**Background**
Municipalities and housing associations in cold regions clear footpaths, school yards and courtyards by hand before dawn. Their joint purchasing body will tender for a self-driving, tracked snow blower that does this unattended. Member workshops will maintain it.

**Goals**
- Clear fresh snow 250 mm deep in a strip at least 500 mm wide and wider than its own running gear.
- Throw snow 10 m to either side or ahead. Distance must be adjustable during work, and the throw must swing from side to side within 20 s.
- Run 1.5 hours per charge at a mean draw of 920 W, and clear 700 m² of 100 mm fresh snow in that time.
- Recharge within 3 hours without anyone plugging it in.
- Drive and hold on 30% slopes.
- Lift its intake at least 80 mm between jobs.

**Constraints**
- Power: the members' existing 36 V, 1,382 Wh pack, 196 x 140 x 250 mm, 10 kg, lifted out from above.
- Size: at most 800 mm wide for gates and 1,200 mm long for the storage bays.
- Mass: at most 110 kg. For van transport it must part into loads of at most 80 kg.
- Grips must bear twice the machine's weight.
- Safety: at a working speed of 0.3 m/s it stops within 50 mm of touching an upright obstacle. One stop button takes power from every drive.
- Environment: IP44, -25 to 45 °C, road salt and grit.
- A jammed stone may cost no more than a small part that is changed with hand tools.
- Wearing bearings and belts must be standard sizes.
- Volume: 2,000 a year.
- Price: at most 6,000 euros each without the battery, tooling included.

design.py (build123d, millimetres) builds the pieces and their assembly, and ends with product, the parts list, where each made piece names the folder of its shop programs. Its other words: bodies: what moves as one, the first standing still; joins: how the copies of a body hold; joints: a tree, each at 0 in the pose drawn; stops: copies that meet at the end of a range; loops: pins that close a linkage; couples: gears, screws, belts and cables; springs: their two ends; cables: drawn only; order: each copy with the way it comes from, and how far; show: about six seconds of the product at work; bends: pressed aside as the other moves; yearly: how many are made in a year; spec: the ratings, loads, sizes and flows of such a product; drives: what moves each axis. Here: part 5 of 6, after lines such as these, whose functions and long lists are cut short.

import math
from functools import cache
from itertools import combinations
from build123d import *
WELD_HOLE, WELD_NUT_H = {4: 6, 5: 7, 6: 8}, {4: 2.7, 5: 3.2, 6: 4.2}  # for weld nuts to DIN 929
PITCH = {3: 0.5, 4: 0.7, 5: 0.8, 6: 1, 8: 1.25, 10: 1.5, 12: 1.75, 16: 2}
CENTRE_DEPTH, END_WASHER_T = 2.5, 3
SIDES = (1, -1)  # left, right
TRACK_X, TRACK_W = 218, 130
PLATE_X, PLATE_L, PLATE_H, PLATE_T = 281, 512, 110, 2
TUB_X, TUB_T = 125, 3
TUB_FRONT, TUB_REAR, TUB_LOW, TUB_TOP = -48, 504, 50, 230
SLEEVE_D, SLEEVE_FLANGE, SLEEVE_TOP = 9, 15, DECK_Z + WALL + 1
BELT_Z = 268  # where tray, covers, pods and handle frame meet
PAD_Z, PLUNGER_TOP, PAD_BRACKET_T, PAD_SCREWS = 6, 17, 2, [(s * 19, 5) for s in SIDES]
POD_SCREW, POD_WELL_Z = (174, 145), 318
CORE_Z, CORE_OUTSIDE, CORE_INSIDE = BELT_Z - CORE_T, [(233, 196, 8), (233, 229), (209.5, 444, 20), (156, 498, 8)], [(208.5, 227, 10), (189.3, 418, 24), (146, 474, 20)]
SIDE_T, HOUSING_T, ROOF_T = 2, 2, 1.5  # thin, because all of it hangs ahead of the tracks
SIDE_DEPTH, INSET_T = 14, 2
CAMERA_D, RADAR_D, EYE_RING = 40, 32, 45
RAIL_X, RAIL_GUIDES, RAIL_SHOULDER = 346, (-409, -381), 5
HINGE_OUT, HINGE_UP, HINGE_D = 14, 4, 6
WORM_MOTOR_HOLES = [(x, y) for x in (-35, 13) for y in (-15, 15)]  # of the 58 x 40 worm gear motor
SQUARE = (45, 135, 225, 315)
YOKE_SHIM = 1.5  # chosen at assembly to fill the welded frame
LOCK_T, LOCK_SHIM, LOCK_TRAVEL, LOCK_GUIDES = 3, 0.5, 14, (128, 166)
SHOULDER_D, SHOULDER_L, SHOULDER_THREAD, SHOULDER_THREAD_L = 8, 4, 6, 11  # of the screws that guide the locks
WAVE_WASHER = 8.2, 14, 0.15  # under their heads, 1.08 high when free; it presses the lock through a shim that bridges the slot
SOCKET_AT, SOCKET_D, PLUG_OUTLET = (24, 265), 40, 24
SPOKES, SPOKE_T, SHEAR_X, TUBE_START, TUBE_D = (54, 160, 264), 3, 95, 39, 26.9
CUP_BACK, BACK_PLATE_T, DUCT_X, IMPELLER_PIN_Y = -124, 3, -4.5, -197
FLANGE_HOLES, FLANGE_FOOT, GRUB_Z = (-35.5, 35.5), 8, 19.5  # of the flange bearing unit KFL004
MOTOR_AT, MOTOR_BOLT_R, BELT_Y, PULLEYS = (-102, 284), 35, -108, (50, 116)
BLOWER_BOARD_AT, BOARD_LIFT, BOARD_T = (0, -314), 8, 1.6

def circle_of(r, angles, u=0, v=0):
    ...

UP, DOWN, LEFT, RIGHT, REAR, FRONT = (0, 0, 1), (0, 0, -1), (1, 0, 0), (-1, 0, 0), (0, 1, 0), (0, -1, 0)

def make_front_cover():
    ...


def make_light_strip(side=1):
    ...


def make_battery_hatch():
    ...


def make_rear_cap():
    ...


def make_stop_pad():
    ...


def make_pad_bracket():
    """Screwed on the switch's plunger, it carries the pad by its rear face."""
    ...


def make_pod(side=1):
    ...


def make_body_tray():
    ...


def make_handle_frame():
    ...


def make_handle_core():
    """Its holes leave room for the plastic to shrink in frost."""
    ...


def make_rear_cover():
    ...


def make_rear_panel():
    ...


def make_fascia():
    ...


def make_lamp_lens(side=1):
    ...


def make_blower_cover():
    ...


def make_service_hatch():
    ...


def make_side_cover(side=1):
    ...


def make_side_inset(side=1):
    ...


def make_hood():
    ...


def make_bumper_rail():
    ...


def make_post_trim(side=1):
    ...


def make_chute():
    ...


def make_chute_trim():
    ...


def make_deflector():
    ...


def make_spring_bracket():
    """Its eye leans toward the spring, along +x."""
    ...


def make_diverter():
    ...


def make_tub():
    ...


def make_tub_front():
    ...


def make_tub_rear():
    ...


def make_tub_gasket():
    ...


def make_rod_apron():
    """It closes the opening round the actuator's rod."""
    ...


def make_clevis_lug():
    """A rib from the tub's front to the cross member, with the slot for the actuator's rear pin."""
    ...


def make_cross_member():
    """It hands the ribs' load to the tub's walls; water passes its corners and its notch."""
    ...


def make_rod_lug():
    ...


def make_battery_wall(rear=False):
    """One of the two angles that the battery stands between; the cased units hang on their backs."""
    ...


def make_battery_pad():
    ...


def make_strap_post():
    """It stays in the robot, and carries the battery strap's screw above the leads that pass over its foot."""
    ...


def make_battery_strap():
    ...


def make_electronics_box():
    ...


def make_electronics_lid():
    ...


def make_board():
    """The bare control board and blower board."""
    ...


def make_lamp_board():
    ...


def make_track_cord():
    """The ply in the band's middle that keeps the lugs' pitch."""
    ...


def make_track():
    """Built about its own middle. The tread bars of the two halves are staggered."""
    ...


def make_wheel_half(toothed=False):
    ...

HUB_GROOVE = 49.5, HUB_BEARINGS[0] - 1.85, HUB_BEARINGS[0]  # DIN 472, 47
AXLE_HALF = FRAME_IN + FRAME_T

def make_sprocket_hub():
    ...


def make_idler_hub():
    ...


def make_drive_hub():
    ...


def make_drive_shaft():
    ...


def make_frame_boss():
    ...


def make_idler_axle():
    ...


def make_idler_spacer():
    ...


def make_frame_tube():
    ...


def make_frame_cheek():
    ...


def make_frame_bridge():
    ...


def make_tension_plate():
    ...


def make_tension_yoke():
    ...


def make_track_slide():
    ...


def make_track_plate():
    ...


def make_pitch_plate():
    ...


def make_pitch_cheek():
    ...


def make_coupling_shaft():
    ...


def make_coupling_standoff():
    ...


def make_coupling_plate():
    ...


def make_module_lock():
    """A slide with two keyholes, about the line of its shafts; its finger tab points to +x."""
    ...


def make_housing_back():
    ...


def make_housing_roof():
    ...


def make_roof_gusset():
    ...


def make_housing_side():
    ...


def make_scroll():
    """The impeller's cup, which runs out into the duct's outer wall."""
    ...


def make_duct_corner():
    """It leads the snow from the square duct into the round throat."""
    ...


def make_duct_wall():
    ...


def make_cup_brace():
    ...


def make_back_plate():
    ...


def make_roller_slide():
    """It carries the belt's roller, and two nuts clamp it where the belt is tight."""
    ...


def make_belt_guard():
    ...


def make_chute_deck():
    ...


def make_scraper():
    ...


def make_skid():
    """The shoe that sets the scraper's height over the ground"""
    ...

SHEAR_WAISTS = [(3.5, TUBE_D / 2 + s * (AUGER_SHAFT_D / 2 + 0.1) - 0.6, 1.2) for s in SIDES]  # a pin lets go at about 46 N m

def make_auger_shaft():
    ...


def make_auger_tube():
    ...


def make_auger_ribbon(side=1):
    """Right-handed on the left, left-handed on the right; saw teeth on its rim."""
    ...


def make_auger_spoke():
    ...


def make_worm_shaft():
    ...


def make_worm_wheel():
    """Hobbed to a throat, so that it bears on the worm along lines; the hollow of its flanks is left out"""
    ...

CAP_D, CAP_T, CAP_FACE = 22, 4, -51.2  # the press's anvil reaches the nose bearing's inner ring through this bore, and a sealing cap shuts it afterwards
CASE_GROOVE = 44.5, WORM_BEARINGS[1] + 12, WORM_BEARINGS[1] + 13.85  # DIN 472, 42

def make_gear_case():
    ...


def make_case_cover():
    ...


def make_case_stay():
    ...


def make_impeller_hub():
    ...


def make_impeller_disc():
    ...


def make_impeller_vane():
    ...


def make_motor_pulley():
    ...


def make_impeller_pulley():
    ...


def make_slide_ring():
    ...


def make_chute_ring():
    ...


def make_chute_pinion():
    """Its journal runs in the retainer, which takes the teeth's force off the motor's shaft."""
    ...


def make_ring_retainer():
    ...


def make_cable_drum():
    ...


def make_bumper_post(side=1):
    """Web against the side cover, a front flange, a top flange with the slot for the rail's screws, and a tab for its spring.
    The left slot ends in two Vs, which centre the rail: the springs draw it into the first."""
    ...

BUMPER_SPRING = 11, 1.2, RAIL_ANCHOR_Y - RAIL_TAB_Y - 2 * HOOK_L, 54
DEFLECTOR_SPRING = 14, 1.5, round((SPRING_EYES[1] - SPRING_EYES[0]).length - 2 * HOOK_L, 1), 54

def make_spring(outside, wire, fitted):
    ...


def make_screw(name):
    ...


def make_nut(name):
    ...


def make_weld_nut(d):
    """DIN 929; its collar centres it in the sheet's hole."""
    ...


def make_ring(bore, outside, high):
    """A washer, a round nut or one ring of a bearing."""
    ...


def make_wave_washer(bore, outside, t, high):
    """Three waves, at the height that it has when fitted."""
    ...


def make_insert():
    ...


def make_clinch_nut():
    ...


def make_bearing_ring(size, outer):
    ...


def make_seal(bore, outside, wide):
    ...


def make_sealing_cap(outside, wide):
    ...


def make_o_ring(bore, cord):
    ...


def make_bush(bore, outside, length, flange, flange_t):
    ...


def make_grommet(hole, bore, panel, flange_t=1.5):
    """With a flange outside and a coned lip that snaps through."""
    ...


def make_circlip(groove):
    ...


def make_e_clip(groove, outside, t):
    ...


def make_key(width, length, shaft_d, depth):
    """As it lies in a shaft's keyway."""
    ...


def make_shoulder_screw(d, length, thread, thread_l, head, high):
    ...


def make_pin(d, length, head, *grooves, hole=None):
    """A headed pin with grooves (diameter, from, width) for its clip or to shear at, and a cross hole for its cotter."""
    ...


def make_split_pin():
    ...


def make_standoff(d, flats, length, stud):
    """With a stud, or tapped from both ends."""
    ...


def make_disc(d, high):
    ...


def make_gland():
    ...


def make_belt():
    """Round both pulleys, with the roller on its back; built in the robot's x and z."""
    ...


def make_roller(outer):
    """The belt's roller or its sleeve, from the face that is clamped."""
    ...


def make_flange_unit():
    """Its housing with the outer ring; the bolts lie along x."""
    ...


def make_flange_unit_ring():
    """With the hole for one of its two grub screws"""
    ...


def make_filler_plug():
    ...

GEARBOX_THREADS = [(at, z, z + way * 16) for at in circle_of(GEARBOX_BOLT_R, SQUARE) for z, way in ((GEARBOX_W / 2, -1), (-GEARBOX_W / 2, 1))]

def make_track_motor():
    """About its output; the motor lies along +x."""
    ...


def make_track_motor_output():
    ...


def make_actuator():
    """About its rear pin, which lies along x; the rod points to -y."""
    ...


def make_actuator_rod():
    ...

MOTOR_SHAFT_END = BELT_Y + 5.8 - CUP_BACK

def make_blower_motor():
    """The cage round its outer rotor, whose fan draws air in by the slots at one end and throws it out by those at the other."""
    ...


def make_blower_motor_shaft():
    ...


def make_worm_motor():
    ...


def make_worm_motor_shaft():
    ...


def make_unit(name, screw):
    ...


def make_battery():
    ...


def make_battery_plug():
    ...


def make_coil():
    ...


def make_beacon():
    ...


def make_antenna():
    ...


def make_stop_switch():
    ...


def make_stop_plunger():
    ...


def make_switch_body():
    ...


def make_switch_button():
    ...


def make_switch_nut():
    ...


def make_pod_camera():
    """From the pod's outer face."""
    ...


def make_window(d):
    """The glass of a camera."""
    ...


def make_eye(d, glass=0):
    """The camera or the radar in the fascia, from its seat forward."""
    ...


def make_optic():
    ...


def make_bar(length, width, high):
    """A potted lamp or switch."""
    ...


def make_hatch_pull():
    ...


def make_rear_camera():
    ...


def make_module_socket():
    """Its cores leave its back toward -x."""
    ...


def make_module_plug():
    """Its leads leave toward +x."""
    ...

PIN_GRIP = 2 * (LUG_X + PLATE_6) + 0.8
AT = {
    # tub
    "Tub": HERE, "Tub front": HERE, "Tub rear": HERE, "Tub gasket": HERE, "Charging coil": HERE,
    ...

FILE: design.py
SCREWS = {
    "Coil screw": "ISO7380 M5x16", "Cradle screw": "ISO7380 M5x8", "Strap screw": "ISO7380 M5x16", "Battery screw": "ISO7380 M5x10", "Fuse screw": "TAPPING 4.2x13", "Computer screw": "ISO7380 M3x8",
    "Hub screw": "ISO4762 M6x25", "Sprocket screw": "ISO7380 M6x10", "Shaft screw": "ISO4762 M6x16", "Frame bolt": "ISO4762 M8x110", "Tension bolt": "ISO4017 M10x60", "Slide screw": "TAPPING 4.2x16",
    "Idler screw": "ISO7380 M6x12", "Plate screw": "ISO7380 M5x10", "Deck screw": "ISO7380 M5x14", "Box screw": "TAPPING 4.2x13", "Lid screw": "ISO7380 M3x6", "Board screw": "ISO7380 M3x6",
    "Tab screw": "TAPPING 4.2x16", "Standoff screw": "ISO7380 M5x12", "Pod screw": "ISO7380 M5x12", "Handle screw": "TAPPING 4.2x25", "Core screw": "ISO7380 M5x45", "Plunger screw": "ISO7380 M4x10", "Pad screw": "ISO7380 M3x6", "Rear screw": "ISO7380 M5x10", "Panel screw": "TAPPING 2.9x9.5",
    "Coupling screw": "ISO10642 M8x20", "Scraper screw": "ISO7380 M6x16", "Skid screw": "ISO7380 M6x20", "Case screw": "ISO4762 M6x16", "Stay screw": "ISO7380 M6x16", "Housing screw": "ISO7380 M8x20", "Grub screw": "ISO4026 M5x5",
    "Motor screw": "ISO7380 M6x12", "Pulley screw": "ISO7380 M5x14", "Worm motor screw": "ISO10642 M4x8", "Retainer screw": "ISO7380 M5x8", "Drum screw": "ISO4026 M5x10", "Chute screw": "ISO7380 M5x12",
    "Diverter screw": "ISO7380 M5x10", "Fascia screw": "TAPPING 4.2x13", "Lamp screw": "TAPPING 2.9x9.5", "Eye screw": "TAPPING 2.9x9.5", "Cover screw": "ISO7380 M5x10", "Hatch screw": "TAPPING 4.2x13",
    "Hood screw": "ISO7380 M5x8", "Side screw": "ISO7380 M4x10", "Post screw": "ISO7380 M6x25", "Trim screw": "TAPPING 4.2x13", "Bracket screw": "ISO7380 M4x12"}
LOCKED = ("Shaft screw", "Grub screw", "Cup nut", "Roller nut", "Pulley screw", "Motor screw", "Hub screw", "Case screw", "Drum screw", "Axle nut", "Sprocket screw", "Idler screw", "Coupling screw", "Skid screw", "Post screw",
          "Worm motor screw", "Retainer screw", "Plate screw", "Cradle screw", "Coil screw", "Strap screw", "Battery screw", "Core screw", "Plunger screw", "Pad screw")
NUTTED = {"Unit nut": "ISO10511 M4", "Bracket nut": "ISO10511 M4", "Driver nut": "ISO10511 M4", "Stay nut": "ISO7040 M6", "Slide nut": "ISO7040 M6", "Housing nut": "ISO7040 M8", "Cup nut": "ISO4032 M8", "Roller nut": "ISO4035 M8",
          "Limiter nut": "ISO4035 M10", "Axle nut": "ISO4035 M16", "Pivot nut": "ISO7040 M12", "Coupling nut": "ISO7040 M12", "Beacon nut": "ISO4035 M12", "Antenna nut": "ISO4035 M12", "Scraper nut": "ISO7040 M6"}


def laid(name, piece=None):
    """All copies of a piece in their places; screws and nuts are drawn from their tables."""
    piece = piece or (make_screw(SCREWS[name]) if name in SCREWS else make_nut(NUTTED[name]))
    return [place * piece for place in AT[name]]


if __name__ == "__main__":
    assembly = Compound(children=[
        *laid("Tub", make_tub()),  # Tub
        *laid("Tub front", make_tub_front()),  # Tub front
        *laid("Tub rear", make_tub_rear()),  # Tub rear
        *laid("Tub gasket", make_tub_gasket()),  # Tub gasket
        *laid("Charging coil", make_coil()),  # Charging coil
        *laid("Clevis lug", make_clevis_lug()),  # Clevis lug
        *laid("Cross member", make_cross_member()),  # Cross member
        *laid("Frame boss", make_frame_boss()),  # Frame boss
        *laid("Flange nut", make_weld_nut(5)),  # Flange nut
        *laid("Floor nut", make_weld_nut(5)),  # Floor nut
        *laid("Rear nut", make_weld_nut(5)),  # Rear nut
        *laid("Coil screw"),  # Coil screw
        *laid("Rod apron", make_rod_apron()),  # Rod apron
        *laid("Front battery wall", make_battery_wall()),  # Front battery wall
        *laid("Rear battery wall", make_battery_wall(rear=True)),  # Rear battery wall
        *laid("Battery pad", make_battery_pad()),  # Battery pad
        *laid("Battery", make_battery()),  # Battery
        *laid("Battery strap", make_battery_strap()),  # Battery strap
        *laid("Battery plug", make_battery_plug()),  # Battery plug
        *laid("Cradle screw"),  # Cradle screw
        *laid("Cradle nut", make_weld_nut(5)),  # Cradle nut
        *laid("Strap post", make_strap_post()),  # Strap post
        *laid("Strap nut", make_weld_nut(5)),  # Strap nut
        *laid("Strap screw"),  # Strap screw
        *laid("Battery screw"),  # Battery screw
        *laid("Track driver", make_unit("Track driver", 4)),  # Track driver
        *laid("Blower driver", make_unit("Blower driver", 4)),  # Blower driver
        *laid("Fuse box", make_unit("Fuse box", 4)),  # Fuse box
        *laid("Branch box", make_unit("Branch box", 4)),  # Branch box
        *laid("Converter", make_unit("Converter", 4)),  # Converter
        *laid("Charger", make_unit("Charger", 4)),  # Charger
        *laid("Contactor", make_unit("Contactor", 4)),  # Contactor
        *laid("Computer", make_unit("Computer", 3)),  # Computer
        *laid("RTK receiver", make_unit("RTK receiver", 3)),  # RTK receiver
        *laid("Unit stud", make_disc(4, 12)),  # Unit stud
        *laid("Unit nut"),  # Unit nut
        *laid("Driver stud", make_disc(4, 12)),  # Driver stud
        *laid("Driver nut"),  # Driver nut
        *laid("Computer screw"),  # Computer screw
        *laid("Fuse screw"),  # Fuse screw
        *laid("Box nut", make_clinch_nut()),  # Box nut
        *laid("Lid nut", make_clinch_nut()),  # Lid nut
        *laid("Track motor", make_track_motor()),  # Track motor
        *laid("Track motor output", make_track_motor_output()),  # Track motor output
        *laid("Drive hub", make_drive_hub()),  # Drive hub
        *laid("Drive shaft", make_drive_shaft()),  # Drive shaft
        *laid("Drive key", make_key(6, 28, 18, 3.5)),  # Drive key
        *laid("Hub bearing inner", make_bearing_ring(6204, False)),  # Hub bearing inner
        *laid("Hub bearing outer", make_bearing_ring(6204, True)),  # Hub bearing outer
        *laid("Hub circlip", make_circlip(HUB_GROOVE[0])),  # Hub circlip
        *laid("Hub seal", make_seal(20, 35, 7)),  # Hub seal
        *laid("Hub screw"),  # Hub screw
        *laid("Sprocket hub", make_sprocket_hub()),  # Sprocket hub
        *laid("Sprocket half", make_wheel_half(True)),  # Sprocket half
        *laid("Sprocket screw"),  # Sprocket screw
        *laid("Sprocket washer", make_ring(6.4, 25, END_WASHER_T)),  # Sprocket washer
        *laid("Shaft screw"),  # Shaft screw
        *laid("Frame cheek", make_frame_cheek()),  # Frame cheek
        *laid("Frame bridge", make_frame_bridge()),  # Frame bridge
        *laid("Frame tube", make_frame_tube()),  # Frame tube
        *laid("Frame bolt"),  # Frame bolt
        *laid("Tension plate", make_tension_plate()),  # Tension plate
        *laid("Tension yoke", make_tension_yoke()),  # Tension yoke
        *laid("Tension bolt"),  # Tension bolt
        *laid("Limiter nut"),  # Limiter nut
        *laid("Track slide", make_track_slide()),  # Track slide
        *laid("Slide screw"),  # Slide screw
        *laid("Idler hub", make_idler_hub()),  # Idler hub
        *laid("Idler half", make_wheel_half()),  # Idler half
        *laid("Idler screw"),  # Idler screw
        *laid("Idler axle", make_idler_axle()),  # Idler axle
        *laid("Idler bearing inner", make_bearing_ring(6204, False)),  # Idler bearing inner
        *laid("Idler bearing outer", make_bearing_ring(6204, True)),  # Idler bearing outer
        *laid("Idler spacer", make_idler_spacer()),  # Idler spacer
        *laid("Yoke shim", make_ring(20, 28, YOKE_SHIM)),  # Yoke shim
        *laid("Axle washer", make_ring(17, 30, 3)),  # Axle washer
        *laid("Axle nut"),  # Axle nut
        *laid("Track", make_track()),  # Track
        *laid("Track cord", make_track_cord()),  # Track cord
        *laid("Plate standoff", make_standoff(5, 8, PLATE_X - TRACK_X - AXLE_HALF, 8)),  # Plate standoff
        *laid("Track plate", make_track_plate()),  # Track plate
        *laid("Plate screw"),  # Plate screw
        *laid("Pitch plate", make_pitch_plate()),  # Pitch plate
        *laid("Pitch cheek", make_pitch_cheek()),  # Pitch cheek
        *laid("Rod lug", make_rod_lug()),  # Rod lug
        *laid("Pivot bush", make_bush(16, 18, 7, 24, 1)),  # Pivot bush
        *laid("Pivot screw", make_shoulder_screw(16, 10, 12, 18, 24, 10)),  # Pivot screw
        *laid("Pivot nut"),  # Pivot nut
        *laid("Actuator", make_actuator()),  # Actuator
        *laid("Actuator rod", make_actuator_rod()),  # Actuator rod
        *laid("Actuator pin", make_pin(10, 36, 16, (8, PIN_GRIP, 1.05))),  # Actuator pin
        *laid("Actuator clip", make_e_clip(8, 16, 1)),  # Actuator clip
        *laid("Coupling shaft", make_coupling_shaft()),  # Coupling shaft
        *laid("Coupling nut"),  # Coupling nut
        *laid("Body tray", make_body_tray()),  # Body tray
        *laid("Deck sleeve", make_bush(5.3, SLEEVE_D, SLEEVE_TOP - TUB_TOP, SLEEVE_FLANGE, 1)),  # Deck sleeve
        *laid("Deck screw"),  # Deck screw
        *laid("Handle core", make_handle_core()),  # Handle core
        *laid("Core spacer", make_ring(5.3, 10, CORE_Z - SLEEVE_TOP)),  # Core spacer
        *laid("Core screw"),  # Core screw
        *laid("Gland", make_gland()),  # Gland
        *laid("Gland nut", make_ring(16, 22, 5)),  # Gland nut
        *laid("Electronics box", make_electronics_box()),  # Electronics box
        *laid("Electronics lid", make_electronics_lid()),  # Electronics lid
        *laid("Box screw"),  # Box screw
        *laid("Lid screw"),  # Lid screw
        *laid("Control board", make_board()),  # Control board
        *laid("Blower board", make_board()),  # Blower board
        *laid("Board standoff", make_standoff(3, 5.5, BOARD_LIFT, 6)),  # Board standoff
        *laid("Board screw"),  # Board screw
        *laid("Front cover", make_front_cover()),  # Front cover
        *laid("Battery hatch", make_battery_hatch()),  # Battery hatch
        *laid("Rear cap", make_rear_cap()),  # Rear cap
        *laid("Left light strip", make_light_strip()),  # Left light strip
        *laid("Right light strip", make_light_strip(-1)),  # Right light strip
        *laid("Tab screw"),  # Tab screw
        *laid("LED strip", make_bar(90, 10, 3)),  # LED strip
        *laid("Radio antenna", make_bar(90, 16, 1.6)),  # Radio antenna
        *laid("Shelf magnet", make_disc(10, 3)),  # Shelf magnet
        *laid("Hatch magnet", make_disc(10, 3)),  # Hatch magnet
        *laid("Hatch pull", make_hatch_pull()),  # Hatch pull
        *laid("Beacon", make_beacon()),  # Beacon
        *laid("Beacon nut"),  # Beacon nut
        *laid("Stop switch", make_stop_switch()),  # Stop switch
        *laid("Stop plunger", make_stop_plunger()),  # Stop plunger
        *laid("Stop switch nut", make_ring(22, 29, 6)),  # Stop switch nut
        *laid("Stop pad", make_stop_pad()),  # Stop pad
        *laid("Pad bracket", make_pad_bracket()),  # Pad bracket
        *laid("Plunger screw"),  # Plunger screw
        *laid("Pad screw"),  # Pad screw
        *laid("Power switch", make_switch_body()),  # Power switch
        *laid("Power button", make_switch_button()),  # Power button
        *laid("Power nut", make_switch_nut()),  # Power nut
        *laid("Rear grommet", make_grommet(10, 4, TUB_T)),  # Rear grommet
        *laid("Left pod", make_pod()),  # Left pod
        *laid("Right pod", make_pod(-1)),  # Right pod
        *laid("Pod camera", make_pod_camera()),  # Pod camera
        *laid("Pod camera glass", make_window(17)),  # Pod camera glass
        *laid("Antenna", make_antenna()),  # Antenna
        *laid("Antenna nut"),  # Antenna nut
        *laid("Pod standoff", make_standoff(5, 8, POD_WELL_Z - BELT_Z, 0)),  # Pod standoff
        *laid("Standoff screw"),  # Standoff screw
        *laid("Pod screw"),  # Pod screw
        *laid("Handle frame", make_handle_frame()),  # Handle frame
        *laid("Handle screw"),  # Handle screw
        *laid("Tail lamp", make_bar(96, 15, 3)),  # Tail lamp
        *laid("Rear camera", make_rear_camera()),  # Rear camera
        *laid("Rear cover", make_rear_cover()),  # Rear cover
        *laid("Rear panel", make_rear_panel()),  # Rear panel
        *laid("Rear screw"),  # Rear screw
        *laid("Panel screw"),  # Panel screw
        *laid("Housing back", make_housing_back()),  # Housing back
        *laid("Housing roof", make_housing_roof()),  # Housing roof
        *laid("Scroll", make_scroll()),  # Scroll
        *laid("Duct wall", make_duct_wall()),  # Duct wall
        *laid("Back plate", make_back_plate()),  # Back plate
        *laid("Chute deck", make_chute_deck()),  # Chute deck
        *laid("Scraper", make_scraper()),  # Scraper
        *laid("Case stay", make_case_stay()),  # Case stay
        *laid("Coupling plate", make_coupling_plate()),  # Coupling plate
        *laid("Duct corner", make_duct_corner()),  # Duct corner
        *laid("Roof gusset", make_roof_gusset()),  # Roof gusset
        *laid("Cup brace", make_cup_brace()),  # Cup brace
        *laid("Housing side", make_housing_side()),  # Housing side
        *laid("Coupling standoff", make_coupling_standoff()),  # Coupling standoff
        *laid("Coupling screw"),  # Coupling screw
        *laid("Module lock", make_module_lock()),  # Module lock
        *laid("Lock screw", make_shoulder_screw(SHOULDER_D, SHOULDER_L, SHOULDER_THREAD, SHOULDER_THREAD_L, 13, 5.5)),  # Lock screw
        *laid("Lock washer", make_wave_washer(*WAVE_WASHER, SHOULDER_L - LOCK_T - LOCK_SHIM)),  # Lock washer
        *laid("Lock shim", make_ring(SHOULDER_D, 14, LOCK_SHIM)),  # Lock shim
        *laid("Module socket", make_module_socket()),  # Module socket
        *laid("Socket nut", make_ring(SOCKET_D, 48, 5)),  # Socket nut
        *laid("Module plug", make_module_plug()),  # Module plug
        *laid("Scraper screw"),  # Scraper screw
        *laid("Scraper nut"),  # Scraper nut
        *laid("Skid", make_skid()),  # Skid
        *laid("Skid washer", make_ring(6.4, 12, 1.6)),  # Skid washer
        *laid("Skid screw"),  # Skid screw
        *laid("Skid nut", make_weld_nut(6)),  # Skid nut
        *laid("Belt guard", make_belt_guard()),  # Belt guard
        *laid("Plate grommet", make_grommet(14, 10, BACK_PLATE_T)),  # Plate grommet
        *laid("Roof grommet", make_grommet(14, 10, HOUSING_T)),  # Roof grommet
        *laid("Power grommet", make_grommet(30, 24, BACK_PLATE_T)),  # Power grommet
        *laid("Side nut", make_weld_nut(4)),  # Side nut
        *laid("Board nut", make_clinch_nut()),  # Board nut
        *laid("Gear case", make_gear_case()),  # Gear case
        *laid("Case cover", make_case_cover()),  # Case cover
        *laid("Case O-ring", make_o_ring(68, 2)),  # Case O-ring
        *laid("Case screw"),  # Case screw
        *laid("Filler plug", make_filler_plug()),  # Filler plug
        *laid("Stay screw"),  # Stay screw
        *laid("Stay nut"),  # Stay nut
        *laid("Auger bush", make_bush(20.04, 26, 15, 32, 3)),  # Auger bush
        *laid("Auger seal", make_seal(20, 26, 4)),  # Auger seal
        *laid("Worm wheel", make_worm_wheel()),  # Worm wheel
        *laid("Auger shaft", make_auger_shaft()),  # Auger shaft
        *laid("Wheel key", make_key(6, 28, 20, 3.5)),  # Wheel key
        *laid("Auger tube", make_auger_tube()),  # Auger tube
        *laid("Shear pin", make_pin(6, 32, 10, *SHEAR_WAISTS, hole=TUBE_D + 2)),  # Shear pin
        *laid("Cotter", make_split_pin()),  # Cotter
        *laid("Left ribbon", make_auger_ribbon()),  # Left ribbon
        *laid("Right ribbon", make_auger_ribbon(-1)),  # Right ribbon
        *laid("Auger spoke", make_auger_spoke()),  # Auger spoke
        *laid("Flange unit", make_flange_unit()),  # Flange unit
        *laid("Flange unit ring", make_flange_unit_ring()),  # Flange unit ring
        *laid("Grub screw"),  # Grub screw
        *laid("Housing screw"),  # Housing screw
        *laid("Housing nut"),  # Housing nut
        *laid("Cup stud", make_disc(8, 20)),  # Cup stud
        *laid("Cup nut"),  # Cup nut
        *laid("Worm shaft", make_worm_shaft()),  # Worm shaft
        *laid("Nose bearing inner", make_bearing_ring(6201, False)),  # Nose bearing inner
        *laid("Nose bearing outer", make_bearing_ring(6201, True)),  # Nose bearing outer
        *laid("Worm bearing inner", make_bearing_ring(6004, False)),  # Worm bearing inner
        *laid("Worm bearing outer", make_bearing_ring(6004, True)),  # Worm bearing outer
        *laid("Worm circlip", make_circlip(CASE_GROOVE[0])),  # Worm circlip
        *laid("Worm seal", make_seal(20, 42, 7)),  # Worm seal
        *laid("Nose cap", make_sealing_cap(CAP_D, CAP_T)),  # Nose cap
        *laid("Impeller hub", make_impeller_hub()),  # Impeller hub
        *laid("Impeller disc", make_impeller_disc()),  # Impeller disc
        *laid("Impeller vane", make_impeller_vane()),  # Impeller vane
        *laid("Impeller pin", make_ring(3.6, 6, 32)),  # Impeller pin
        *laid("Blower motor", make_blower_motor()),  # Blower motor
        *laid("Blower motor shaft", make_blower_motor_shaft()),  # Blower motor shaft
        *laid("Motor screw"),  # Motor screw
        *laid("Belt", make_belt()),  # Belt
        *laid("Impeller pulley", make_impeller_pulley()),  # Impeller pulley
        *laid("Motor pulley", make_motor_pulley()),  # Motor pulley
        *laid("Pulley key", make_key(5, 14, 16, 3)),  # Pulley key
        *laid("Motor key", make_key(5, 12, 14, 3)),  # Motor key
        *laid("Roller slide", make_roller_slide()),  # Roller slide
        *laid("Slide stud", make_disc(6, 16)),  # Slide stud
        *laid("Slide washer", make_ring(6.4, 12, 1.6)),  # Slide washer
        *laid("Slide nut"),  # Slide nut
        *laid("Roller stud", make_disc(8, 25)),  # Roller stud
        *laid("Roller sleeve", make_roller(False)),  # Roller sleeve
        *laid("Belt roller", make_roller(True)),  # Belt roller
        *laid("Roller nut"),  # Roller nut
        *laid("Pulley washer", make_ring(5.3, 20, END_WASHER_T)),  # Pulley washer
        *laid("Pulley screw"),  # Pulley screw
        *laid("Worm motor", make_worm_motor()),  # Worm motor
        *laid("Worm motor shaft", make_worm_motor_shaft()),  # Worm motor shaft
        *laid("Worm motor screw"),  # Worm motor screw
        *laid("Slide ring", make_slide_ring()),  # Slide ring
        *laid("Chute ring", make_chute_ring()),  # Chute ring
        *laid("Chute pinion", make_chute_pinion()),  # Chute pinion
        *laid("Ring insert", make_insert()),  # Ring insert
        *laid("Ring retainer", make_ring_retainer()),  # Ring retainer
        *laid("Retainer screw"),  # Retainer screw
        *laid("Cable drum", make_cable_drum()),  # Cable drum
        *laid("Drum screw"),  # Drum screw
        *laid("Chute", make_chute()),  # Chute
        *laid("Chute trim", make_chute_trim()),  # Chute trim
        *laid("Chute screw"),  # Chute screw
        *laid("Diverter", make_diverter()),  # Diverter
        *laid("Diverter screw"),  # Diverter screw
        *laid("Deflector", make_deflector()),  # Deflector
        *laid("Hinge pin", make_pin(HINGE_D, 39, 10, (5, 36, 0.75))),  # Hinge pin
        *laid("Hinge clip", make_e_clip(5, 11, 0.7)),  # Hinge clip
        *laid("Deflector spring", make_spring(*DEFLECTOR_SPRING[:3])),  # Deflector spring
        *laid("Spring bracket", make_spring_bracket()),  # Spring bracket
        *laid("Bracket screw"),  # Bracket screw
        *laid("Bracket nut"),  # Bracket nut
        *laid("Cheek washer", make_ring(4.3, 12, 1)),  # Cheek washer
        *laid("Fascia", make_fascia()),  # Fascia
        *laid("Fascia screw"),  # Fascia screw
        *laid("Left lamp lens", make_lamp_lens()),  # Left lamp lens
        *laid("Right lamp lens", make_lamp_lens(-1)),  # Right lamp lens
        *laid("Lamp board", make_lamp_board()),  # Lamp board
        *laid("Lamp optic", make_optic()),  # Lamp optic
        *laid("Lamp screw"),  # Lamp screw
        *laid("Camera", make_eye(CAMERA_D, 24)),  # Camera
        *laid("Camera glass", make_window(24)),  # Camera glass
        *laid("Radar", make_eye(RADAR_D)),  # Radar
        *laid("Eye screw"),  # Eye screw
        *laid("Blower cover", make_blower_cover()),  # Blower cover
        *laid("Roof nut", make_weld_nut(5)),  # Roof nut
        *laid("Cover screw"),  # Cover screw
        *laid("Service hatch", make_service_hatch()),  # Service hatch
        *laid("Hatch screw"),  # Hatch screw
        *laid("Hood", make_hood()),  # Hood
        *laid("Hood screw"),  # Hood screw
        *laid("Left side cover", make_side_cover()),  # Left side cover
        *laid("Right side cover", make_side_cover(-1)),  # Right side cover
        *laid("Left inset", make_side_inset()),  # Left inset
        *laid("Right inset", make_side_inset(-1)),  # Right inset
        *laid("Side screw"),  # Side screw
        *laid("Left bumper post", make_bumper_post()),  # Left bumper post
        *laid("Right bumper post", make_bumper_post(-1)),  # Right bumper post
        *laid("Post spacer", make_ring(6.4, 12, SIDE_DEPTH)),  # Post spacer
        *laid("Post screw"),  # Post screw
        *laid("Post nut", make_weld_nut(6)),  # Post nut
        *laid("Left post trim", make_post_trim()),  # Left post trim
        *laid("Right post trim", make_post_trim(-1)),  # Right post trim
        *laid("Trim screw"),  # Trim screw
        *laid("Bumper rail", make_bumper_rail()),  # Bumper rail
        *laid("Rail insert", make_insert()),  # Rail insert
        *laid("Rail screw", make_shoulder_screw(6, RAIL_SHOULDER, 5, 9.5, 10, 4.5)),  # Rail screw
        *laid("Rail washer", make_ring(6.4, 25, 1.5)),  # Rail washer
        *laid("Rail magnet", make_disc(6, 3)),  # Rail magnet
        *laid("Bumper spring", make_spring(*BUMPER_SPRING[:3])),  # Bumper spring
        *laid("Bumper switch", make_bar(18, 8, 5)),  # Bumper switch
    ])


# ---------------------------------------------------------------- the product

def every(*names):
    return [f"{name}-{k + 1}" for name in names for k in range(len(AT[name]))]

def of(side, *names):
    """The copies on one side of the robot."""
    return [copy for name in names for k, copy in enumerate(every(name)) if (k < len(AT[name]) / 2) == (side > 0)]


def numbers(vector):
    return [round(v, 4) + 0.0 for v in vector]


def joined(kind, firsts, seconds):
    """Each of the first copies to its own of the second, which are spread evenly over them."""
    return [[copy, seconds[k * len(seconds) // len(firsts)], kind] for k, copy in enumerate(firsts)]


def put(copies, way=UP, travel=None, **more):
    """One step; a list of ways is a path."""
    copies = [copies] if isinstance(copies, str) else copies
    move = {"from": numbers(way), "travel": travel} if travel else {"path": [numbers(leg) for leg in way]} if isinstance(way, list) else {}
    return [{"put": copies, **move, **more}]


def along(copies, travel=0, way=1):
    """Steps that bring copies in along their own axes; a screw travels a little more than its length."""
    steps = {}
    for copy in copies:
        name, k = copy.rsplit("-", 1)
        steps.setdefault(tuple(numbers(Plane(AT[name][int(k) - 1]).z_dir * way)), []).append(copy)
        reach = travel or float(SCREWS[name].split("x")[1]) + 6
    return [step for axis, together in steps.items() for step in put(together, axis, reach)]


def screwed(*names):
    return [step for name in names for step in along(every(name))]


def group(name, *steps):
    return [{"group": name, "steps": [step for some in steps for step in some]}]


def made(material, finish, *names, **more):
    return {name: {"folder": name.lower().replace(" ", "_"), "material": material, "finish": finish, **more} for name in names}


def bought(what, material, finish, grams, *names, **more):
    return {name: {"bought": what, "material": material, "finish": finish, "grams": grams, **more} for name in names}


def standard(what, *names, **more):
    return {name: {"bought": what, **more} for name in names}


def thread(d, start, end, male=False, pitch=None):
    return {"male": male, "d": d, "pitch": pitch or PITCH[d], "from": list(start), "to": list(end)}


def axial_thread(d, z0, z1, male=False, pitch=None):
    return thread(d, (0, 0, z0), (0, 0, z1), male, pitch)


BLACK, DARK, YELLOW, COATED = "#1e1f21 plastic", "#3a3d42 plastic", "#e3c81e plastic", "#1c1c1e paint"
S235, S355, ALUMINIUM = "mild steel S235", "structural steel S355", "aluminium 6061-T6"
TRACK_MOTOR = "brushless worm gear motor 36 V 300 W, reducer 60:1, 34 N m, with Hall sensors, encoder and 1.5 N m power-off brake"
LIFT = "electric linear actuator 24 V, 2500 N, 7 mm/s, stroke 50 with end switches set to 39, self-locking, with potentiometer, IP66"
BLOWER_MOTOR = "brushless outer-rotor motor 36 V 1500 W, 3000 rpm, 4.8 N m, stator 72 x 55, through-ventilated by its own fan, with potted windings, Hall sensors and thermistor"
WORM_MOTOR = "worm gear motor 24 V 10 rpm, 3.5 N m, 58 x 40, shaft 8 mm, with encoder"
SEALED_BEARING = "ball bearing 6204-2RS, 20 x 47 x 14, rubber seals on both sides, low-temperature grease"
FLANGE_UNIT = "self-aligning oval flange bearing unit KFL004, shaft 20, bolts 71 apart, with sealed stainless insert"
BELT_ROLLER = "flat idler roller 40 x 13 on a sealed ball bearing, bore 8"
STOP_SWITCH = "emergency stop switch 22 mm, push-pull, latching, 2 NC 10 A, M4 thread for its knob, IP65"
POWER_SWITCH = "panel push button 16 mm, latching, flush, 3 A"
POD_CAMERA = "side camera module 5 V 1.5 W, with fill light, IP67"
CAMERA = "front camera 24 V 3 W with heated window, IP67"

PIECES = {
    **made(S235, COATED, "Tub front", "Tub rear", "Clevis lug", "Cross member", "Frame boss", "Frame cheek", "Frame bridge", "Frame tube", "Tension plate", "Pitch plate", "Pitch cheek", "Rod lug", "Left bumper post", "Right bumper post", "Case stay", "Belt guard"),
    **made(S355, COATED, "Tub", "Housing back", "Housing roof", "Roof gusset", "Housing side", "Scroll", "Duct wall", "Duct corner", "Cup brace", "Back plate", "Chute deck", "Coupling standoff", "Scraper",
           "Auger tube", "Auger spoke", "Left ribbon", "Right ribbon", "Impeller hub", "Impeller disc", "Impeller vane"),
    **made(S235, "zinc steel", "Front battery wall", "Rear battery wall", "Battery strap", "Strap post", "Tension yoke", "Idler spacer", "Module lock", "Sprocket hub", "Idler hub", "Roller slide"), **made(S355, "zinc steel", "Handle core"),
    **made("aluminium 5052-H32", "#74787e paint", "Track plate"), **made("aluminium 5052-H32", "aluminium", "Electronics box", "Electronics lid"),
    **made("steel C45", "zinc steel", "Drive shaft", "Idler axle", "Coupling shaft", "Auger shaft"), **made("alloy steel 42CrMo4", "steel", "Worm shaft"),
    **made(ALUMINIUM, "aluminium", "Drive hub", "Coupling plate", "Impeller pulley", "Motor pulley", "Cable drum", "Chute pinion"), **made(ALUMINIUM, COATED, "Case cover"), **made("aluminium A380", COATED, "Gear case"),
    **made("ASA", BLACK, "Body tray", "Front cover", "Battery hatch", "Rear cap", "Rear panel", "Blower cover", "Hood"),
    **made("HDPE", BLACK, "Chute", "Deflector", "Diverter"), **made("HDPE", YELLOW, "Chute trim"),  # tough in frost, and snow doesn't stick to it
    **made("ASA", DARK, "Fascia", "Left side cover", "Right side cover", "Bumper rail"), **made("ASA", "#c0281e plastic", "Stop pad"),
    **made("ASA", YELLOW, "Left pod", "Right pod", "Handle frame", "Rear cover", "Service hatch", "Left inset", "Right inset", "Left post trim", "Right post trim"),
    **made("PC", "clear", "Left light strip", "Right light strip", "Left lamp lens", "Right lamp lens"),
    **made("PA6-GF30", BLACK, "Sprocket half", "Idler half", "Ring retainer"), **made("acetal (POM)", BLACK, "Chute ring", "Slide ring", "Track slide", "Skid"),
    **made("rubber NR", "black rubber", "Track"), **made("rubber EPDM", "black rubber", "Battery pad", "Rod apron"), **made("foam", "black rubber", "Tub gasket"),
    **made("stainless steel 304", "stainless steel", "Bumper spring", "Deflector spring", "Spring bracket", "Pad bracket"), **made("FR4", "green", "Control board", "Blower board"), **made("FR4", "white", "Lamp board"),
    **{name: {"bought": what, "finish": "black zinc flake" + ", with thread lock" * (name in LOCKED)} for name, what in (SCREWS | NUTTED).items()},
    **standard("BEARING 6204", "Hub bearing inner", "Hub bearing outer"), **bought(SEALED_BEARING, "bearing steel", "steel", 30, "Idler bearing inner"), **bought(SEALED_BEARING, "bearing steel", "steel", 76, "Idler bearing outer"),
    **bought(FLANGE_UNIT, "zinc alloy and stainless steel", "zinc alloy", 140, "Flange unit"), **bought(FLANGE_UNIT, "stainless steel", "stainless steel", 45, "Flange unit ring", threads=[thread(5, (14.5, 0, GRUB_Z), (10, 0, GRUB_Z))]),
    **bought(BELT_ROLLER, "steel", "zinc steel", 80, "Belt roller"), **bought(BELT_ROLLER, "steel", "steel", 18, "Roller sleeve"),
    **bought("throated worm wheel, module 3, 20 teeth, for a two-start left-hand worm, spun-cast CuSn12Ni, bore 20 with keyway", "bronze", "bronze", 470, "Worm wheel"),
    **bought("filler plug M10 x 1 with relief valve and captive NBR seal, brass", "brass", "brass", 8, "Filler plug", threads=[axial_thread(10, 0, -8, True, 1)]),
    **standard("STUD M8x20", "Cup stud"), **standard("STUD M8x25", "Roller stud"), **standard("STUD M6x16", "Slide stud"),
    **standard("BEARING 6201", "Nose bearing inner", "Nose bearing outer"), **standard("BEARING 6004", "Worm bearing inner", "Worm bearing outer"),
    **standard("STUD M4x12", "Unit stud", "Driver stud"), **standard("CLINCH M3", "Box nut", "Lid nut", "Board nut"), **standard("ISO7089 M6", "Skid washer", "Slide washer"), **standard("ISO7089 M16", "Axle washer"),
    **standard("DIN6799 8", "Actuator clip", finish="stainless steel"), **standard("DIN6799 5", "Hinge clip", finish="stainless steel"),
    **standard("MAGNET 10x3", "Shelf magnet", "Hatch magnet"), **standard("MAGNET 6x3", "Rail magnet"), **standard("INSERT M5x8", "Ring insert", "Rail insert"), **standard("ORING 68x2", "Case O-ring", material="rubber NBR"),
    **bought("hexagon weld nut DIN 929 M4", "mild steel", "steel", 1.1, "Side nut", threads=[axial_thread(4, -0.8, WELD_NUT_H[4])]),
    **bought("hexagon weld nut DIN 929 M5", "mild steel", "steel", 1.3, "Flange nut", "Floor nut", "Rear nut", "Cradle nut", "Strap nut", "Roof nut", threads=[axial_thread(5, -0.8, WELD_NUT_H[5])]),
    **bought("hexagon weld nut DIN 929 M6", "mild steel", "steel", 2.1, "Post nut", "Skid nut", threads=[axial_thread(6, -0.8, WELD_NUT_H[6])]),
    **bought("shaft end washer 6.4 x 25 x 3, hardened, zinc steel", "steel", "zinc steel", 10.8, "Sprocket washer"), **bought("shaft end washer 5.3 x 20 x 3, hardened, zinc steel", "steel", "zinc steel", 6.9, "Pulley washer"),
    **bought("round-ended parallel key 6 x 6 x 28, C45", "steel C45", "steel", 7.5, "Drive key", "Wheel key"), **bought("round-ended parallel key 5 x 5 x 14, C45", "steel C45", "steel", 2.5, "Pulley key"),
    **bought("round-ended parallel key 5 x 5 x 12, C45", "steel C45", "steel", 2.1, "Motor key"),
    **bought("shim ring 20 x 28 x 1.5, steel, DIN 988", "steel", "steel", 3.6, "Yoke shim"), **bought("shim ring 8 x 14 x 0.5, steel, DIN 988", "steel", "steel", 0.4, "Lock shim"),
    **bought("wave spring washer 8 x 14 x 0.15, for 8 mm shaft, 25 N", "spring steel", "bright steel", 0.12, "Lock washer", flexible=True),
    **bought("bore circlip DIN 472 47 x 1.75, groove 49.5 x 1.85", "spring steel", "blackened spring steel", 6.5, "Hub circlip", flexible=True),
    **bought("bore circlip DIN 472 42 x 1.75, groove 44.5 x 1.85", "spring steel", "blackened spring steel", 5.4, "Worm circlip", flexible=True),
    **bought("lip seal 20 x 35 x 7, NBR", "rubber", "black rubber", 10, "Hub seal"), **bought("lip seal 20 x 42 x 7, NBR", "rubber", "black rubber", 14, "Worm seal"),
    **bought("bore sealing cap 22 x 4, NBR on a steel cup", "rubber", "black rubber", 2.5, "Nose cap"),
    **bought("lip seal 20 x 26 x 4, NBR", "rubber", "black rubber", 2, "Auger seal"), **bought("cable gland M16 x 1.5 for cables of 4.5 to 10 mm, IP68", "PA6", BLACK, 5, "Gland", threads=[axial_thread(16, 0, -9, True, 1.5)]),
    **bought("push-in rubber grommet for a 14 mm hole, 14 x 10, 3 mm panel", "rubber", "black rubber", 1.3, "Plate grommet", flexible=True),
    **bought("push-in rubber grommet for a 14 mm hole, 14 x 10, 2 mm panel", "rubber", "black rubber", 1.1, "Roof grommet", flexible=True),
    **bought("push-in rubber grommet for a 10 mm hole, 10 x 4, 3 mm panel", "rubber", "black rubber", 0.8, "Rear grommet", flexible=True),
    **bought("round spacer M5 x 24, bore 5.3, outside 10, steel", "steel", "zinc steel", 10.6, "Core spacer"),
    **bought("push-in rubber grommet for a 30 mm hole, 30 x 24, 3 mm panel", "rubber", "black rubber", 3, "Power grommet", flexible=True),
    **bought("flanged spacer sleeve 5.3 x 9 x 6 with a 15 x 1 flange, stainless", "stainless steel", "stainless steel", 2.9, "Deck sleeve"), **bought("round spacer M6 x 14, bore 6.4, outside 12, steel", "steel", "zinc steel", 8.9, "Post spacer"),
    **bought("fixing ring M16 x 1.5", "PA6", BLACK, 1, "Gland nut", threads=[axial_thread(16, 0, 5, pitch=1.5)]),
    **bought("flanged composite bush 16 x 18 x 7, flange 24", "steel and PTFE", "steel", 4.5, "Pivot bush"), **bought("oiled bronze bush 20 x 26 x 15 with a 32 x 3 flange", "sintered bronze", "bronze", 28, "Auger bush"),
    **bought("shoulder screw 16 x 10, M12, 12.9", "alloy steel 12.9", "blackened steel", 60, "Pivot screw", threads=[axial_thread(12, 0, -18, True)]),
    **bought("shoulder screw 8 x 4, M6, stainless", "stainless steel", "stainless steel, with thread lock", 9, "Lock screw", threads=[axial_thread(SHOULDER_THREAD, 0, -SHOULDER_THREAD_L, True)]),
    **bought("shoulder screw 6 x 5, M5, stainless", "stainless steel", "stainless steel, with thread lock", 5, "Rail screw", threads=[axial_thread(5, 0, -9.5, True)]),
    **bought("large or penny washer M6, 25 x 1.5, zinc steel", "steel", "zinc steel", 5.4, "Rail washer"), **bought("large or penny washer ISO7093 M4, 12 x 1, zinc steel", "steel", "zinc steel", 0.8, "Cheek washer"),
    **bought("grooved clevis pin 10 x 36, stainless", "stainless steel", "stainless steel", 26, "Actuator pin"), **bought("grooved clevis pin 6 x 39, stainless", "stainless steel", "stainless steel", 10, "Hinge pin"),
    **bought("shear pin 6 x 32 with two 3.5 mm waists, 1.6 mm cross hole, mild steel, zinc-plated", "steel", "zinc steel", 8, "Shear pin"), **bought("opened split pin ISO1234 1.6 x 12, in 6 mm pin, zinc-plated steel", "steel", "zinc steel", 0.3, "Cotter", flexible=True),
    **bought("spring pin ISO8752 6 x 32", "spring steel", "blackened steel", 4.5, "Impeller pin"),
    **bought("male-female hexagon standoff M5 x 15 + 8, 8 across flats, steel", "steel", "zinc steel", 6, "Plate standoff", threads=[axial_thread(5, 0, -8, True), axial_thread(5, 15, 5)]),
    **bought("board standoff M3 x 8 with a 6 mm stud, brass", "brass", "brass", 1.8, "Board standoff", threads=[axial_thread(3, 0, -6, True), axial_thread(3, 8, 2)]),
    **bought("hexagon standoff M5 x 50, female-female, 8 across flats, brass", "brass", "brass", 20, "Pod standoff", threads=[axial_thread(5, 0, 10), axial_thread(5, 50, 40)]),
    **bought("V-belt XPZ 600, cogged, 9.7 x 8, length tolerance 2", "rubber", "black rubber", 40, "Belt", flexible=True), **bought("endless aramid cord ply 120 x 1.5, 1422 long, bedded in rubber", "rubber", "black rubber", 300, "Track cord", flexible=True),
    **bought(TRACK_MOTOR, "aluminium and steel", "black paint", 4600, "Track motor", threads=[thread(6, (*at, z0), (*at, z1)) for at, z0, z1 in GEARBOX_THREADS]), **bought(TRACK_MOTOR, "steel", "steel", 270, "Track motor output"),
    **bought(LIFT, "aluminium and zinc", "aluminium", 900, "Actuator"), **bought(LIFT, "stainless steel", "chrome", 230, "Actuator rod"),
    **bought(BLOWER_MOTOR, "aluminium and steel", "black paint", 2700, "Blower motor", threads=[thread(6, (*at, 0), (*at, -12)) for at in circle_of(MOTOR_BOLT_R, SQUARE)]),
    **bought(BLOWER_MOTOR, "steel", "steel", 140, "Blower motor shaft", threads=[axial_thread(5, MOTOR_SHAFT_END, MOTOR_SHAFT_END - 12.5)]),
    **bought(WORM_MOTOR, "zinc alloy", "zinc alloy", 400, "Worm motor", threads=[thread(4, (*at, 0), (*at, -6)) for at in WORM_MOTOR_HOLES]), **bought(WORM_MOTOR, "steel", "steel", 19, "Worm motor shaft"),
    **bought("lithium-ion battery 36 V 38.4 Ah, 1382 Wh, steel shell, with protection, thermistor and heater", "steel", "black paint", 10000, "Battery"),
    **bought("keyed battery plug, 2 poles, 175 A, IP67", "PC", "#c0281e plastic", 90, "Battery plug"), **bought("wireless charging coil 42 V 630 W, potted", "epoxy", BLACK, 900, "Charging coil"),
    **bought("brushless motor driver 36 V 30 A, CAN, with brake output, potted, IP67", "aluminium", "black anodised aluminium", 480, "Track driver"),
    **bought("brushless motor driver 36 V 90 A, CAN, with electric braking, potted, IP67", "aluminium", "black anodised aluminium", 620, "Blower driver"),
    **bought("DC converter 36 V to 24 V, 10 A, with enable input, IP67", "aluminium", "aluminium", 240, "Converter"), **bought("wireless charging receiver 42 V 15 A, IP67", "aluminium", "aluminium", 160, "Charger"),
    **bought("sealed DC contactor 48 V 150 A, coil 24 V 4 W, IP67", "PA6", BLACK, 260, "Contactor"),
    **bought("sealed fuse box 58 V with a 125 A main fuse, 20 A and 10 A branch fuses and a negative bar, IP67", "PA6", BLACK, 150, "Fuse box"),
    **bought("sealed fuse box 58 V with one 80 A and two 25 A fuses and a negative bar, IP67", "PA6", BLACK, 150, "Branch box"),
    **bought("flat self-adhesive antenna 90 x 16, 700 to 2700 MHz, with coax", "FR4", BLACK, 5, "Radio antenna"),
    **bought(POWER_SWITCH, "stainless steel 304", "stainless steel", 13.7, "Power switch", threads=[axial_thread(16, 0, -15, True, 1)]), **bought(POWER_SWITCH, "stainless steel 304", "stainless steel", 2.3, "Power button"),
    **bought(POWER_SWITCH, "nickel brass", "nickel", 2.4, "Power nut", threads=[axial_thread(16, -2, -5, pitch=1)]),
    **bought("vision computer 24 V 15 W, with IMU, 4G, Wi-Fi, Bluetooth and a 900 MHz radio for the base station's corrections", "aluminium", "black anodised aluminium", 330, "Computer"), **bought("two-antenna RTK receiver 5 V 1.5 W", "aluminium", "aluminium", 70, "RTK receiver"),
    **bought("helical RTK antenna, M12 stud, IP67", "PC", BLACK, 60, "Antenna", threads=[axial_thread(12, 0, -12, True)]),
    **bought("LED beacon 24 V 2 W, amber, M12 stud, IP67", "PC", "#f06a14 plastic", 35, "Beacon", threads=[axial_thread(12, 0, -12, True)]),
    **bought(STOP_SWITCH, "PA6", BLACK, 30, "Stop switch", threads=[axial_thread(22, 0, -14, True, 1.5)]), **bought(STOP_SWITCH, "PA6", "#c0281e plastic", 5, "Stop plunger", threads=[axial_thread(4, PLUNGER_TOP, PLUNGER_TOP - 10)]),
    **bought("fixing ring M22 x 1.5", "PA6", BLACK, 3, "Stop switch nut", threads=[axial_thread(22, 0, 6, pitch=1.5)]),
    **bought(POD_CAMERA, "PC", DARK, 45, "Pod camera"), **bought(POD_CAMERA, "glass", "#10141c plastic", 1, "Pod camera glass"),
    **bought(CAMERA, "aluminium", "#55585e paint", 70, "Camera"), **bought(CAMERA, "glass", "#9aa0aa plastic", 2, "Camera glass"), **bought("millimetre-wave radar 24 V 2 W, CAN, IP67", "PC", "#4a4d52 plastic", 35, "Radar"),
    **bought("LED strip 24 V 1 W, white, potted", "PC", "white plastic", 4, "LED strip"), **bought("LED tail lamp 24 V 1 W, red, IP67", "PC", "#b4b6ba plastic", 8, "Tail lamp"),
    **bought("rear camera module 5 V 1 W, potted, IP67", "PC", BLACK, 6, "Rear camera"), **bought("recessed pull for an 80 x 18 cut-out", "ABS", BLACK, 7, "Hatch pull"),
    **bought("LED collimator lens 17 mm, 30 degrees", "acrylic", "white plastic", 2.5, "Lamp optic"), **bought("Hall switch 24 V, potted, IP67", "PBT", BLACK, 3, "Bumper switch"),
    **bought("panel socket M40, 2 x 125 A and 8 signal pins, with side entry, keyed, IP67", "PA6", "#c0281e plastic", 90, "Module socket", threads=[axial_thread(SOCKET_D, 0, -14, True, 1.5)]),
    **bought("fixing ring M40 x 1.5", "brass", "nickel", 23, "Socket nut", threads=[axial_thread(SOCKET_D, 0, 5, pitch=1.5)]),
    **bought("angled locking plug, 2 x 125 A and 8 signal pins, keyed, IP67", "PA6", BLACK, 110, "Module plug"),
}

NAMED = {1: "left", -1: "right"}
HOUSING = ["Housing back", "Housing roof", "Roof gusset", "Housing side", "Scroll", "Duct wall", "Duct corner", "Cup brace", "Back plate", "Chute deck", "Coupling standoff"]
BODIES = {
    "carrier": every("Tub"),
    **{f"{NAMED[s]} sprocket": of(s, "Track motor output", "Drive shaft", "Drive key", "Hub bearing inner", "Sprocket hub", "Sprocket half", "Sprocket screw", "Sprocket washer", "Shaft screw") for s in SIDES},
    **{f"{NAMED[s]} idler": of(s, "Idler hub", "Idler half", "Idler screw", "Idler bearing outer") for s in SIDES},
    **{f"{NAMED[s]} lock": of(s, "Module lock") for s in SIDES},
    "stop pad": every("Stop pad", "Stop plunger", "Pad bracket", "Plunger screw", "Pad screw"), "power button": every("Power button"), "actuator": every("Actuator"), "actuator rod": every("Actuator rod"),
    "auger": every("Auger shaft", "Worm wheel", "Wheel key", "Auger tube", "Auger spoke", "Left ribbon", "Right ribbon", "Shear pin", "Cotter") + every("Flange unit ring")[:2] + every("Grub screw")[:2],
    "impeller": every("Worm shaft", "Nose bearing inner", "Worm bearing inner", "Impeller hub", "Impeller disc", "Impeller vane", "Impeller pin", "Impeller pulley", "Pulley key") + ["Flange unit ring-3", "Grub screw-3", "Pulley washer-1", "Pulley screw-1"],
    "blower rotor": every("Blower motor shaft", "Motor pulley", "Motor key") + ["Pulley washer-2", "Pulley screw-2"], "belt roller": every("Belt roller"),
    "chute": every("Chute ring", "Ring insert", "Chute", "Chute trim", "Chute screw", "Diverter", "Diverter screw", "Hinge pin", "Hinge clip", "Deflector spring")  # the spring swings on its lower hook
    + ["Spring bracket-1", *every("Bracket screw")[:2], *every("Bracket nut")[:2]],
    "deflector": every("Deflector", "Cheek washer") + ["Spring bracket-2", *every("Bracket screw")[2:], *every("Bracket nut")[2:]],
    "chute pinion": ["Chute pinion-1", "Worm motor shaft-1"], "cable drum": ["Cable drum-1", "Drum screw-1", "Worm motor shaft-2"],
    "bumper": every("Bumper rail", "Rail insert", "Rail screw", "Rail washer", "Rail magnet"),
    # The pitch frame stays on the carrier, and the blower comes off its four shafts once both locks are raised; here the two are one body
    "module": every("Pitch plate", "Pitch cheek", "Rod lug", "Pivot bush", "Coupling shaft", "Coupling nut", *HOUSING, "Scraper", "Scraper screw", "Scraper nut", "Skid", "Skid screw", "Coupling plate", "Coupling screw", "Lock screw",
                    "Lock washer", "Lock shim", "Module socket", "Socket nut", "Module plug", "Gear case", "Case cover", "Case O-ring", "Case screw", "Case stay", "Stay screw", "Auger bush", "Auger seal",
                    "Filler plug", "Flange unit", "Housing screw", "Housing nut", "Cup stud", "Cup nut", "Roller slide", "Slide stud", "Slide washer", "Slide nut", "Roller stud", "Roller sleeve", "Roller nut",
                    "Nose bearing outer", "Worm bearing outer", "Worm circlip", "Worm seal", "Nose cap", "Blower motor", "Motor screw", "Belt", "Worm motor", "Worm motor screw", "Slide ring", "Ring retainer", "Retainer screw", "Blower driver",
                    "Driver stud", "Driver nut", "Post nut", "Skid nut", "Skid washer", "Stay nut", "Roof nut", "Post spacer", "Belt guard", "Plate grommet", "Roof grommet", "Power grommet", "Side nut", "Board nut",
                    "Blower board", "Fascia", "Fascia screw", "Left lamp lens", "Right lamp lens", "Lamp board", "Lamp optic", "Lamp screw", "Camera", "Camera glass", "Radar", "Eye screw", "Blower cover", "Cover screw",
                    "Service hatch", "Hatch screw", "Hood", "Hood screw", "Left side cover", "Right side cover", "Left inset", "Right inset", "Side screw", "Left bumper post", "Right bumper post", "Post screw", "Left post trim",
                    "Right post trim", "Trim screw", "Bumper spring", "Bumper switch") + of(-1, "Board standoff", "Board screw", "Actuator pin", "Actuator clip"),
}

JOINS = [
    *joined("weld", every("Tub front", "Tub rear", "Clevis lug", "Cross member", "Frame boss"), ["Tub-1"]), *[[lug, end, "weld"] for lug in every("Clevis lug") for end in ("Tub front-1", "Cross member-1")],
    *[[piece, cheek, "weld"] for s in SIDES for piece in of(s, "Frame bridge", "Frame tube", "Tension plate") for cheek in of(s, "Frame cheek")],
    *joined("weld", every("Pitch cheek", "Rod lug"), ["Pitch plate-1"]), *joined("weld", every("Housing roof", "Housing side", "Scroll", "Duct wall", "Cup brace", "Chute deck", "Roof gusset"), ["Housing back-1"]),
    *joined("weld", every("Roof gusset", "Housing side"), ["Housing roof-1"]), *joined("weld", every("Scroll", "Duct wall", "Cup brace", "Chute deck", "Coupling standoff"), ["Back plate-1"]),
    *joined("weld", every("Scroll", "Duct wall"), ["Chute deck-1"]), *joined("weld", every("Duct corner"), ["Scroll-1"]), *joined("weld", every("Duct corner"), ["Back plate-1", "Housing back-1"]),
    *joined("weld", every("Auger spoke"), every("Auger tube")),
    *[[spoke, ribbon, "weld"] for s in SIDES for spoke in of(s, "Auger spoke") for ribbon in every(f"{NAMED[s].title()} ribbon")],
    *joined("weld", every("Impeller vane"), ["Impeller hub-1"]), *joined("weld", every("Impeller vane"), ["Impeller disc-1"]),
    *joined("press", every("Hub bearing inner"), every("Drive shaft")), *joined("press", every("Hub bearing outer"), every("Drive hub")), *joined("press", every("Hub seal"), every("Drive hub")),
    *joined("overmould", every("Track"), every("Track cord")), *joined("snap", every("Hub circlip"), every("Drive hub")), *joined("press", every("Idler bearing outer"), every("Idler hub")), *joined("press", every("Pivot bush"), every("Pitch cheek")),
    *joined("snap", every("Actuator clip"), every("Actuator pin")), ["Hinge clip-1", "Hinge pin-1", "snap"], ["Worm circlip-1", "Gear case-1", "snap"],
    *joined("press", every("Cup stud", "Slide stud"), ["Back plate-1"]), ["Roller stud-1", "Roller slide-1", "press"], *joined("weld", every("Side nut"), every("Housing side")),
    *joined("press", every("Nose bearing inner", "Worm bearing inner", "Impeller pin"), ["Worm shaft-1"]), ["Impeller pin-1", "Impeller hub-1", "press"],
    *joined("press", every("Nose bearing outer", "Worm bearing outer", "Worm seal", "Nose cap") + ["Auger bush-2", "Auger seal-2"], ["Gear case-1"]), *joined("press", ["Auger bush-1", "Auger seal-1"], ["Case cover-1"]),
    *joined("press", every("Ring insert"), ["Chute ring-1"]), *joined("press", every("Rail insert"), ["Bumper rail-1"]),  # knurled, and pressed in hot
    *joined("press", every("Lid nut"), ["Electronics lid-1"]), ["Rear grommet-1", "Tub rear-1", "snap"],
    *joined("press", every("Unit stud"), 2 * ["Front battery wall-1"] + 3 * ["Rear battery wall-1"]), *joined("press", every("Driver stud", "Board nut"), ["Housing roof-1"]), *joined("press", every("Box nut"), ["Electronics box-1"]),
    *joined("snap", every("Plate grommet", "Roof grommet"), ["Back plate-1", "Housing back-1"]), ["Power grommet-1", "Back plate-1", "snap"],
    *joined("weld", every("Flange nut", "Floor nut"), ["Tub-1"]), *joined("weld", every("Rear nut"), ["Tub rear-1"]), *joined("weld", every("Cradle nut"), every("Front battery wall", "Rear battery wall")),
    *joined("weld", every("Strap nut"), every("Strap post")), *joined("weld", every("Roof nut"), ["Housing roof-1"]), *joined("weld", every("Post nut"), every("Housing side")), *joined("weld", every("Skid nut"), every("Housing side")),
    ["Belt guard-1", "Back plate-1", "weld"], ["Rod apron-1", "Tub front-1", "glue"], *joined("glue", every("Front battery wall", "Rear battery wall"), ["Battery pad-1"]),
    ["Battery plug-1", "Battery-1", "press"], ["Module plug-1", "Module socket-1", "press"],  # both are pushed in and pulled out by hand, and held by their own contacts and latch
    *joined("glue", every("Left light strip", "Right light strip", "LED strip", "Radio antenna"), ["Front cover-1"]), *joined("glue", every("Shelf magnet"), ["Front cover-1", "Rear cap-1"]),
    *joined("glue", every("Hatch magnet", "Hatch pull"), ["Battery hatch-1"]), *joined("magnet", every("Hatch magnet"), every("Shelf magnet")), *joined("glue", every("Pod camera"), every("Left pod", "Right pod")),
    *joined("glue", every("Tail lamp"), ["Handle frame-1"]), ["Rear camera-1", "Handle frame-1", "glue"], ["Chute trim-1", "Chute-1", "weld"],
    *joined("glue", every("Left lamp lens", "Right lamp lens"), ["Fascia-1"]), *joined("glue", every("Lamp optic"), every("Lamp board")), *joined("glue", every("Left inset", "Right inset"), every("Left side cover", "Right side cover")),
    *joined("glue", every("Rail magnet"), ["Bumper rail-1"]), *joined("glue", every("Bumper switch"), ["Fascia-1"]),
]


def joint(name, kind, on_body, at, axis, moves=None, **more):
    return {"name": name, "type": kind, "on": on_body, "moves": moves or name, "at": numbers(at), "axis": numbers(axis), **more}


CHUTE_RANGE, DEFLECTOR_RANGE, CABLE_RATIO = [-10, 190], [-5, 50], 7.5
DRUM_BRAKE = ["Worm motor shaft-2", "Worm motor-2"]
